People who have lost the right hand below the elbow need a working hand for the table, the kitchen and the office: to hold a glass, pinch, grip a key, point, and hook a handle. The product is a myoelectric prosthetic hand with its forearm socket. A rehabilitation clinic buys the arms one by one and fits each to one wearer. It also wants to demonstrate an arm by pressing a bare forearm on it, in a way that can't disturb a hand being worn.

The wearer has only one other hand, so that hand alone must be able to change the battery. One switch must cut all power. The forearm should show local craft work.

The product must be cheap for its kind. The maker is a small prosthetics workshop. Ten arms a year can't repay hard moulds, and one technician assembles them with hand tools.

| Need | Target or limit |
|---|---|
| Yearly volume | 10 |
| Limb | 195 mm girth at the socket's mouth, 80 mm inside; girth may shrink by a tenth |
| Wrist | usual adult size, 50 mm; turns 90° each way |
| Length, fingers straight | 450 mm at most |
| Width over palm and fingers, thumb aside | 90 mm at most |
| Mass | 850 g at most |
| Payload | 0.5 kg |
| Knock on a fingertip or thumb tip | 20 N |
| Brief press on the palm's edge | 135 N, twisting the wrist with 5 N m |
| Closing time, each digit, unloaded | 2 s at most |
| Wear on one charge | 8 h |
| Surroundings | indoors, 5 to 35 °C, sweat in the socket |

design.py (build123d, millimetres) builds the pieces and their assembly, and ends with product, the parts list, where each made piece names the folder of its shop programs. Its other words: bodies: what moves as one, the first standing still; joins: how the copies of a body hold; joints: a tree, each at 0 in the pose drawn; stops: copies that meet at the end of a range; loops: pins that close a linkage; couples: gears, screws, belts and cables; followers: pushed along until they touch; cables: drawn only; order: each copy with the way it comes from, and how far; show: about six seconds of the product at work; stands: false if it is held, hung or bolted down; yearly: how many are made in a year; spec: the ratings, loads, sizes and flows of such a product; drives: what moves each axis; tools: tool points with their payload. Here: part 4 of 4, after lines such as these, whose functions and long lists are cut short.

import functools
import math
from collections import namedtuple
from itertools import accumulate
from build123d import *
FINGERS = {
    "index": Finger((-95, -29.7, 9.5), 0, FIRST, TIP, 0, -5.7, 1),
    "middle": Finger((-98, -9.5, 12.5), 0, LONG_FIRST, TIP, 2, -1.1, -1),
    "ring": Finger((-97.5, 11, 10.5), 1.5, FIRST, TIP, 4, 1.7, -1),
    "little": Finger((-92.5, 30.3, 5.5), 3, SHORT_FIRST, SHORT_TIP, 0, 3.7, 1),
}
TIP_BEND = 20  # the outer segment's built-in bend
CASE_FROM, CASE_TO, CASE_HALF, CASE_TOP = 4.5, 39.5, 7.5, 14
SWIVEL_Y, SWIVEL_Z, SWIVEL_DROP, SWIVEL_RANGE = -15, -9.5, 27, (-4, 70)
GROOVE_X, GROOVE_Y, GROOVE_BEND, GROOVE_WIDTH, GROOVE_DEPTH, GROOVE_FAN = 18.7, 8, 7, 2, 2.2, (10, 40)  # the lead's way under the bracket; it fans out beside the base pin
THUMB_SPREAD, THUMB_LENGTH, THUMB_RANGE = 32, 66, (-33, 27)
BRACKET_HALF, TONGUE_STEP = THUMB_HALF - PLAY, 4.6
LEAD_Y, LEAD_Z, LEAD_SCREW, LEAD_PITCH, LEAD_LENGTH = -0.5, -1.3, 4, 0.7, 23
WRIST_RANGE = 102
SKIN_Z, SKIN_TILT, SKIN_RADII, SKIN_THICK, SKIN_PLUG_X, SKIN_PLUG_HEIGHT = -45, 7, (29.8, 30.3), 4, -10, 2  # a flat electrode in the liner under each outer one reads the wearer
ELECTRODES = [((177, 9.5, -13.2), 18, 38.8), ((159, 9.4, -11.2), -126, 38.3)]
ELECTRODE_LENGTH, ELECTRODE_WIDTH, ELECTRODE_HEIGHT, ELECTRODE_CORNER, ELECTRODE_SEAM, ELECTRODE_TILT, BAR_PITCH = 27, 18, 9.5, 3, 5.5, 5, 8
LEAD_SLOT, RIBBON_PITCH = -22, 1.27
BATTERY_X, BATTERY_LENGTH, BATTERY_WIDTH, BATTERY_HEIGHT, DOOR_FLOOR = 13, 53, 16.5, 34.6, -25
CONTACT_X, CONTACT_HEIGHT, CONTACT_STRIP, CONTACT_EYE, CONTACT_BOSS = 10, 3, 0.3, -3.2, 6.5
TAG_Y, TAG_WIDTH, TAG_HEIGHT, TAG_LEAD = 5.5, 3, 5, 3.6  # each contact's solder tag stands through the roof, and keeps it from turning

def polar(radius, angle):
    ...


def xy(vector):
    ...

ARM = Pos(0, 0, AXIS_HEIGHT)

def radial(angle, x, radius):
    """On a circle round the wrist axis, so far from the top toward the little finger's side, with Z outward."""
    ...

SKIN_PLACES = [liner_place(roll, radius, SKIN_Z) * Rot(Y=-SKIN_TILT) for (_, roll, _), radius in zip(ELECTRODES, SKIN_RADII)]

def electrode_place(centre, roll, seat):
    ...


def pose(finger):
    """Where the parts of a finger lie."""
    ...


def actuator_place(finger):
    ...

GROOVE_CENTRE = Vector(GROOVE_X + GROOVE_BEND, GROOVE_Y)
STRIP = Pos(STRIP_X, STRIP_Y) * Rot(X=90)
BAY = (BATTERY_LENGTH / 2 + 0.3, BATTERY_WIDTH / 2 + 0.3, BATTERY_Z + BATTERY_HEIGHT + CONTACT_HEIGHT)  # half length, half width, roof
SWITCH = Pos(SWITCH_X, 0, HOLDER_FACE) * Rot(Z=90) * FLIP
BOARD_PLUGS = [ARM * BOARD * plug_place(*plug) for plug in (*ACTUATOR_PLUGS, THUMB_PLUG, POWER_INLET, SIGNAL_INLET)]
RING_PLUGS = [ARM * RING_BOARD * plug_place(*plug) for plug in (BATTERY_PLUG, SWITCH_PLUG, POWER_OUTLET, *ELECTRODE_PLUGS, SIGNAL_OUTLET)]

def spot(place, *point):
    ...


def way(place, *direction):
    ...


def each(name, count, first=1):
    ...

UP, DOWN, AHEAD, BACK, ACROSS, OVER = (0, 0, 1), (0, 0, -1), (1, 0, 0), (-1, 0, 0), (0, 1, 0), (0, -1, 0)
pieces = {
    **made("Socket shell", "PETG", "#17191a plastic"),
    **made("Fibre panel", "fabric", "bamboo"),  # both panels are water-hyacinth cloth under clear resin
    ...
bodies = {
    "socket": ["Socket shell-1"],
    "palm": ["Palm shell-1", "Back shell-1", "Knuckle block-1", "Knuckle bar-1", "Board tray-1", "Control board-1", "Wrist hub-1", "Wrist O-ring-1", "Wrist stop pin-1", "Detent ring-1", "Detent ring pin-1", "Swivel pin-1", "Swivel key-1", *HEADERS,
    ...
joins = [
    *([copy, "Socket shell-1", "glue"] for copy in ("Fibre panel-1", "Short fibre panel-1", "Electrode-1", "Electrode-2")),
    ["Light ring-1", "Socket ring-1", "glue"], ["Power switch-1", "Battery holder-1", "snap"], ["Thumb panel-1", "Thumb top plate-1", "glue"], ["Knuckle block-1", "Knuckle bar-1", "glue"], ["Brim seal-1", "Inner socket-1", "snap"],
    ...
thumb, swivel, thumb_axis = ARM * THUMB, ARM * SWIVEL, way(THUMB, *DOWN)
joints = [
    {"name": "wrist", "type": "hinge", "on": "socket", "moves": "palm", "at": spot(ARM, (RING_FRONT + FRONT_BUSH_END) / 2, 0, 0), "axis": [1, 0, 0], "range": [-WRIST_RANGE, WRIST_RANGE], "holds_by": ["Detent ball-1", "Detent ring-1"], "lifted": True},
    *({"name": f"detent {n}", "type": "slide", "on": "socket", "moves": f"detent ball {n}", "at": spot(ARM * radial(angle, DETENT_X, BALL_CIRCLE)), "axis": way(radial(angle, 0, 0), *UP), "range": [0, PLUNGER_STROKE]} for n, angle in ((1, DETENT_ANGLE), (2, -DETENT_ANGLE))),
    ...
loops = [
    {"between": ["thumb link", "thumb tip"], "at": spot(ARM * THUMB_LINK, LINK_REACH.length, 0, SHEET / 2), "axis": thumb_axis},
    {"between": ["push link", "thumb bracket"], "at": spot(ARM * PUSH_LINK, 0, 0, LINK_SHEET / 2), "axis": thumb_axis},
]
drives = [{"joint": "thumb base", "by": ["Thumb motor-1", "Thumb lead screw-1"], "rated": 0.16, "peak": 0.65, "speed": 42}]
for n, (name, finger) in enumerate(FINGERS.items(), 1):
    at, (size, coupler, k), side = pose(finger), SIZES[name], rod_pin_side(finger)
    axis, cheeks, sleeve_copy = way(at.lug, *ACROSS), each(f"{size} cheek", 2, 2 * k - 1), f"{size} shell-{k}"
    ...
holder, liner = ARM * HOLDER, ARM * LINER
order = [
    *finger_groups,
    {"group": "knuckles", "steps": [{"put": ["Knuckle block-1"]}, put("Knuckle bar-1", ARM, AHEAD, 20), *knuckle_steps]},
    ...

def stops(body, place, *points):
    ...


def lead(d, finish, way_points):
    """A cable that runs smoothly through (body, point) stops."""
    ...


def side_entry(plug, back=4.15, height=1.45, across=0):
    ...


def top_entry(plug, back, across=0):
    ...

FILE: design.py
def actuator_lead(finger, plug):
    top, place = CASE_TOP if finger.motor > 0 else CASE_HALF, ARM * actuator_place(finger)
    start, end = stops("palm", place, (CASE_TO - 2.5, 0, top), (CASE_TO - 2.5, 0, top + 0.3)), side_entry(plug)
    bow = (start[1][1] + end[0][1]) / 2 + Vector(-3.2 if finger.motor > 0 else -1.6, 0, 1.5)
    return lead(0.4, "#c98a2b plastic", [*start, ("palm", bow), *end])


def thumb_lead(side):
    """One of two sleeved leads that run side by side: the motor's two cores, and the sensors' five. They are bedded in silicone in the straight part of the bracket's groove.
    They pass 3 mm from the base pin, and their bow in the core gives the 2.3 mm that opening takes; their loop in the palm gives the 3 mm that opposing takes."""
    floor, stacked = GROOVE_DEPTH / 2 - BRACKET_HALF, Pos(Z=0.5 * side)
    bend = [(*xy(GROOVE_CENTRE + polar(GROOVE_BEND, angle)), floor) for angle in (120, 150, 180)]
    return lead(0.9, "black rubber", [
        *stops("thumb", thumb * stacked, (54.5, -6.9, -5.3), (51.5, -7.4, -5), (42, -7.6, -0.8), (32, -7.6, 2.4), (20.5, -7.5, -2), (15, -5.6, -4.8), (11, -5.5, floor)),
        *stops("thumb bracket", swivel * stacked, *bend, (GROOVE_X, 2, floor), (GROOVE_X, -4, floor)),
        *stops("palm", ARM * Pos(0, -0.5 * side, 0.3 * side), (-GROOVE_X, -2, -8.8), (-18, 3.5, -3), (-16, 0.5, 2.5), (-14, -4.5, 3.8), (-11.6, -7.8, 7.3), (-12.7, -9.8, 10.8)), *side_entry(BOARD_PLUGS[4], across=0.5 * side)])


def electrode_exit(electrode, y):
    """A core of the flat lead, from the case down into the shell."""
    return stops("socket", ARM * electrode_place(*electrode) * Pos(Y=y), (-ELECTRODE_LENGTH / 2, 0, 4), (-14.2, 0, 4), (-18.9, 0, 1.8), (LEAD_SLOT + 0.3, 0, -2.4))


def coil(*turns):
    """Points round the wrist axis: angle from the top, x, radius. The coil takes the wrist's twist, and lets the wrist board come 40 mm off its ring to be unplugged."""
    return [("palm", (ARM * radial(*turn)).position) for turn in turns]


def service_loop(side, radius):
    """One turn beside the battery holder. It gives 70 mm or more: enough to draw the wrist board out of the cuff, or the liner's electrodes out of the brim, and unplug them there."""
    return [(31 - polar(radius, angle).Y, side * (17.5 - angle / 80), 3 + side * polar(radius, angle).X) for angle in range(0, 361, 45)]


def electrode_lead(n, core):
    side = (1, -1)[n]
    behind, ahead = (([(62, 12.5, 24), (42, 17, 16.3)], [(20, 13, 15.7), (-15, 12.5, 15.2)]), ([(42, -18.5, -10.3)], [(20, -13, -9.4), (-12, -16.5, -5.5)]))[n]
    return lead(1.2, "white plastic", [
        *electrode_exit(ELECTRODES[n], core * RIBBON_PITCH), *stops("socket", ARM * electrode_place(*ELECTRODES[n]) * Pos(Y=core * RIBBON_PITCH), (-24.7, 0, -6.6), (-32, 0, -8.6)),
        *stops("socket", holder * Pos(Y=side * core * RIBBON_PITCH), *behind, *service_loop(side, 12.7), *ahead), *top_entry(RING_PLUGS[3 + n], 6.3, core * RIBBON_PITCH)])


def skin_lead(n):
    side = (1, -1)[n]
    behind, ahead = (([(62, 12.3, 21.8), (42, 17, 14.6)], [(20, 13, 14), (-15, 17.5, 11)]), ([(56, -18.5, -15.3), (42, -18, -8.4)], [(20, -13, -7.7), (-12, -13, -3.8)]))[n]
    return lead(1.2, "white plastic", [
        *stops("socket", liner * SKIN_PLACES[n] * Pos(SKIN_PLUG_X, 0, SKIN_PLUG_HEIGHT / 2), (0, 0, 0), (-1, 0, 0), (-19, 0, -1)),
        *stops("socket", holder, *behind, *service_loop(side, 11.2), *ahead), *top_entry(RING_PLUGS[5 + n], 6.3)])


# Bights beside the holder, so that the wrist board comes out of the cuff to be unplugged
BATTERY_BIGHT = [(-15, -15.5, 14), (0, -14, 13), (7, -14, 12.8), (12, -14, 9.5), (12, -14, 4.5), (7, -14, 1.2), (0, -14, 1.3), (-20, -13.5, 5.5)]
SWITCH_BIGHT = [(-23, 11.5, 2.5), (-14, 14, -2.5), (0, 14, -4.2), (7, 14, -4.3), (12, 14, -1), (12, 14, 4), (7, 14, 7.3), (0, 14, 7.6), (-16, 13.5, 8.5), (-25, 8.5, 9)]
CORES = (("red plastic", 1), ("black plastic", -1))
# Rails:  battery 7.4 V 1.5 Ah -> two spring contacts -> resettable 3 A fuse -> rocker switch, which cuts all drives -> reverse guard (wrist board), 2.9 A at most
#         7.4 V -> four electrodes (1 mA each) and the four lamps (5 mA each); 7.4 V -> 6 V 3 A converter -> twin lead through the wrist -> control board
#         6 V -> shunt, by which the controller feels a stall -> five H-bridges of 1.8 A; 6 V -> 3.3 V 250 mA -> controller, potentiometers, Hall encoder, home switch, grip button
# Loads:  each finger actuator (0.55 A stalled) and its potentiometer: a 5-way flat lead to its plug and bridge
#         thumb motor (0.67 A stalled) with its encoder and home switch: a 7-way lead through the thumb's core and bracket
#         each electrode has its own amplifier and one 3-way lead to the wrist board. A slide switch there, set when the arm is fitted, passes on the liner's pair or, for a show, the outer pair;
#         the other pair can't work the hand. The 4-way signal lead goes on through the wrist to the controller's analogue inputs
cables = [
    *(actuator_lead(finger, plug) for finger, plug in zip(FINGERS.values(), BOARD_PLUGS)),
    thumb_lead(1), thumb_lead(-1),
    *(lead(0.3, finish, stops("thumb", thumb * Pos(Z=-0.35 * k), (17.4, -5.6, 3.3), (20.5, -6.8, 3.5), (30, -6.8, 3.5), (48, -6.8, 3.5), (55, -6.7, 3))) for k, finish in enumerate(("red plastic", "black plastic", "white plastic"))),  # home switch to encoder
    *(lead(1.2, finish, [*side_entry(BOARD_PLUGS[5], 5.15, 1, -side)[::-1], *stops("palm", ARM, (-11.5, 1 + side, 11.2)),
                         *coil(*((angle, x - 0.7 * side, radius) for angle, x, radius in ((35, -8.3, 10), (90, -7.8, 9), (150, -7.2, 9), (210, -6.4, 9), (270, -5.6, 8.8), (330, -4.6, 8.2), (400, -3.6, 6.5)))),
                         *stops("socket", ARM, (0.5 - 0.7 * side, 3.5 + 0.7 * side, -2.5)), *top_entry(RING_PLUGS[2], 9.8, -1.25 * side)]) for finish, side in CORES),
    lead(0.8, "grey plastic", [*side_entry(BOARD_PLUGS[6])[::-1], *stops("palm", ARM, (-12.7, 9.6, 10.9)),
                               *coil((62, -10.6, 12.2), (110, -8.5, 11.2), (170, -6, 11.2), (230, -4, 11.1), (280, -1.8, 10), (325, 1, 7.4)), *stops("socket", ARM, (7, -1.5, 3.8)), *top_entry(RING_PLUGS[7], 6.3)]),
    *(lead(1.2, finish, [*stops("socket", holder * Pos(0, side * TAG_Y, BAY[2] + TAG_LEAD), (BATTERY_X + side * (CONTACT_X + CONTACT_EYE) - TAG_WIDTH / 2, 0, 0), (-14, 0, 0), (-16, 0, 0), *turn),
                         *stops("socket", holder * Pos(Y=-0.8 * side), *BATTERY_BIGHT), *stops("socket", holder, (-27, -13.3, 7.5 + side)), *top_entry(RING_PLUGS[0], 9.8, -1.25 * side)])
      for (finish, side), turn in zip(CORES, ([(-22.5, -3.5, 0), (-25, -10.5, 0), (-22, -18.3, -1.2)], [(-20, -2.6, -0.4), (-19.8, -7, -1.4)]))),
    *(lead(1.2, "red plastic", [*stops("socket", holder * SWITCH * Pos(3.5 * side, 0, -17.1), (0, 0, 0), (0, 0, -0.8), (3, 1.5, side * 0.3 - 5)),
                               *stops("socket", holder * Pos(0, 0.7 * side, -0.5 * side), *SWITCH_BIGHT), *top_entry(RING_PLUGS[1], 9.8, 1.25 * side)]) for side in (1, -1)),
    *(electrode_lead(n, core) for n in (0, 1) for core in (-1, 0, 1)),
    skin_lead(0), skin_lead(1),
]


def grip(curl, thumb_close, names=tuple(FINGERS)):
    return {**{f"{name} knuckle": curl - FINGERS[name].curl for name in names}, "thumb base": thumb_close}


PAYLOAD = 0.5
product = {
    "name": "Myoelectric prosthetic hand with forearm socket",
    "yearly": 10,
    "pieces": pieces,
    "bodies": bodies,
    "joins": joins,
    "joints": joints,
    "loops": loops,
    "couples": [{"follows": "thumb motor shaft", "drive": "thumb nut slide", "ratio": -360 / LEAD_PITCH, "between": ["Thumb lead screw-1", "Thumb nut-1"]}],
    "followers": [{"joint": f"detent {n}", "between": [f"Detent ball-{n}", "Detent ring-1"], "toward": -1} for n in (1, 2)],
    "stops": [
        {"joint": "wrist", "at": WRIST_RANGE, "between": ["Wrist stop pin-1", "Wrist lock screw, nylon patch-2"]}, {"joint": "wrist", "at": -WRIST_RANGE, "between": ["Wrist stop pin-1", "Wrist lock screw, nylon patch-1"]},
        *({"joint": "thumb swivel", "at": end, "between": ["Thumb bracket-1", "Palm shell-1"]} for end in SWIVEL_RANGE),
        {"joint": "thumb base", "at": THUMB_RANGE[0], "between": ["Thumb bottom plate-1", "Thumb stop pin-1"]},
    ],
    "drives": drives,
    "tools": [  # a full glass against the palm, half of it on the thumb; hung in a hook grip, a quarter of it lies on each finger
        {"on": "Palm shell-1", "at": spot(ARM, -80, 0, -17), "payload_kg": PAYLOAD},
        {"on": "Thumb core-1", "at": spot(thumb * STRIP), "payload_kg": PAYLOAD / 2},
        *({"on": copy, "at": spot(pose(finger).tip * Rot(Y=TIP_BEND), finger.tip / 2, 0, -5.4), "payload_kg": PAYLOAD / 4} for copy, finger in zip([*each("Fingertip", 3), "Short fingertip-1"], FINGERS.values())),
    ],
    "cables": cables,
    "order": order,
    "show": [  # the wrist and the thumb's swivel have no motor: the other hand sets them
        {"move": grip(-8, -15), "seconds": 0.8},
        {"move": {"thumb swivel": 50}, "seconds": 0.7},
        {"move": grip(32, 15), "seconds": 1.0},  # pinch
        {"move": grip(0, -15), "seconds": 0.8},
        {"move": {"thumb swivel": 0, "wrist": -60}, "seconds": 0.8},
        {"move": grip(50, 5), "seconds": 0.9},
        {"move": {"thumb base": 21.7}, "seconds": 0.5},  # key grip, on a card
        {"move": {"thumb base": 5}, "seconds": 0.5},
        {"move": grip(78, 5), "seconds": 0.5},  # fist
        {"move": {"index knuckle": 0}, "seconds": 1.3},  # point
        {"move": {**grip(2, 0), "wrist": 0}, "seconds": 1.3},
    ],
    "stands": False,
    "spec": {
        "grams": 750,
        "volts": 7.4, "watts": 1.2, "run_hours": 8,
        "loads": [{"on": "Palm shell-1", "newtons": 135, "way": [0, 0, -1], "at": spot(ARM, -45, 37, 0)}, {"on": "Fingertip-2", "newtons": 20, "way": [0, 0, 1]}, {"on": "Thumb tip-1", "newtons": 20, "way": way(thumb, *ACROSS)}],  # the other hand presses the palm's edge for a moment, which twists the wrist with 5 N m; knocks
        "work": [{"drive": "index actuator", "by": "motor", "out": "index knuckle", "travel": 90, "newtons": 250, "rated": 50}],
    },
}
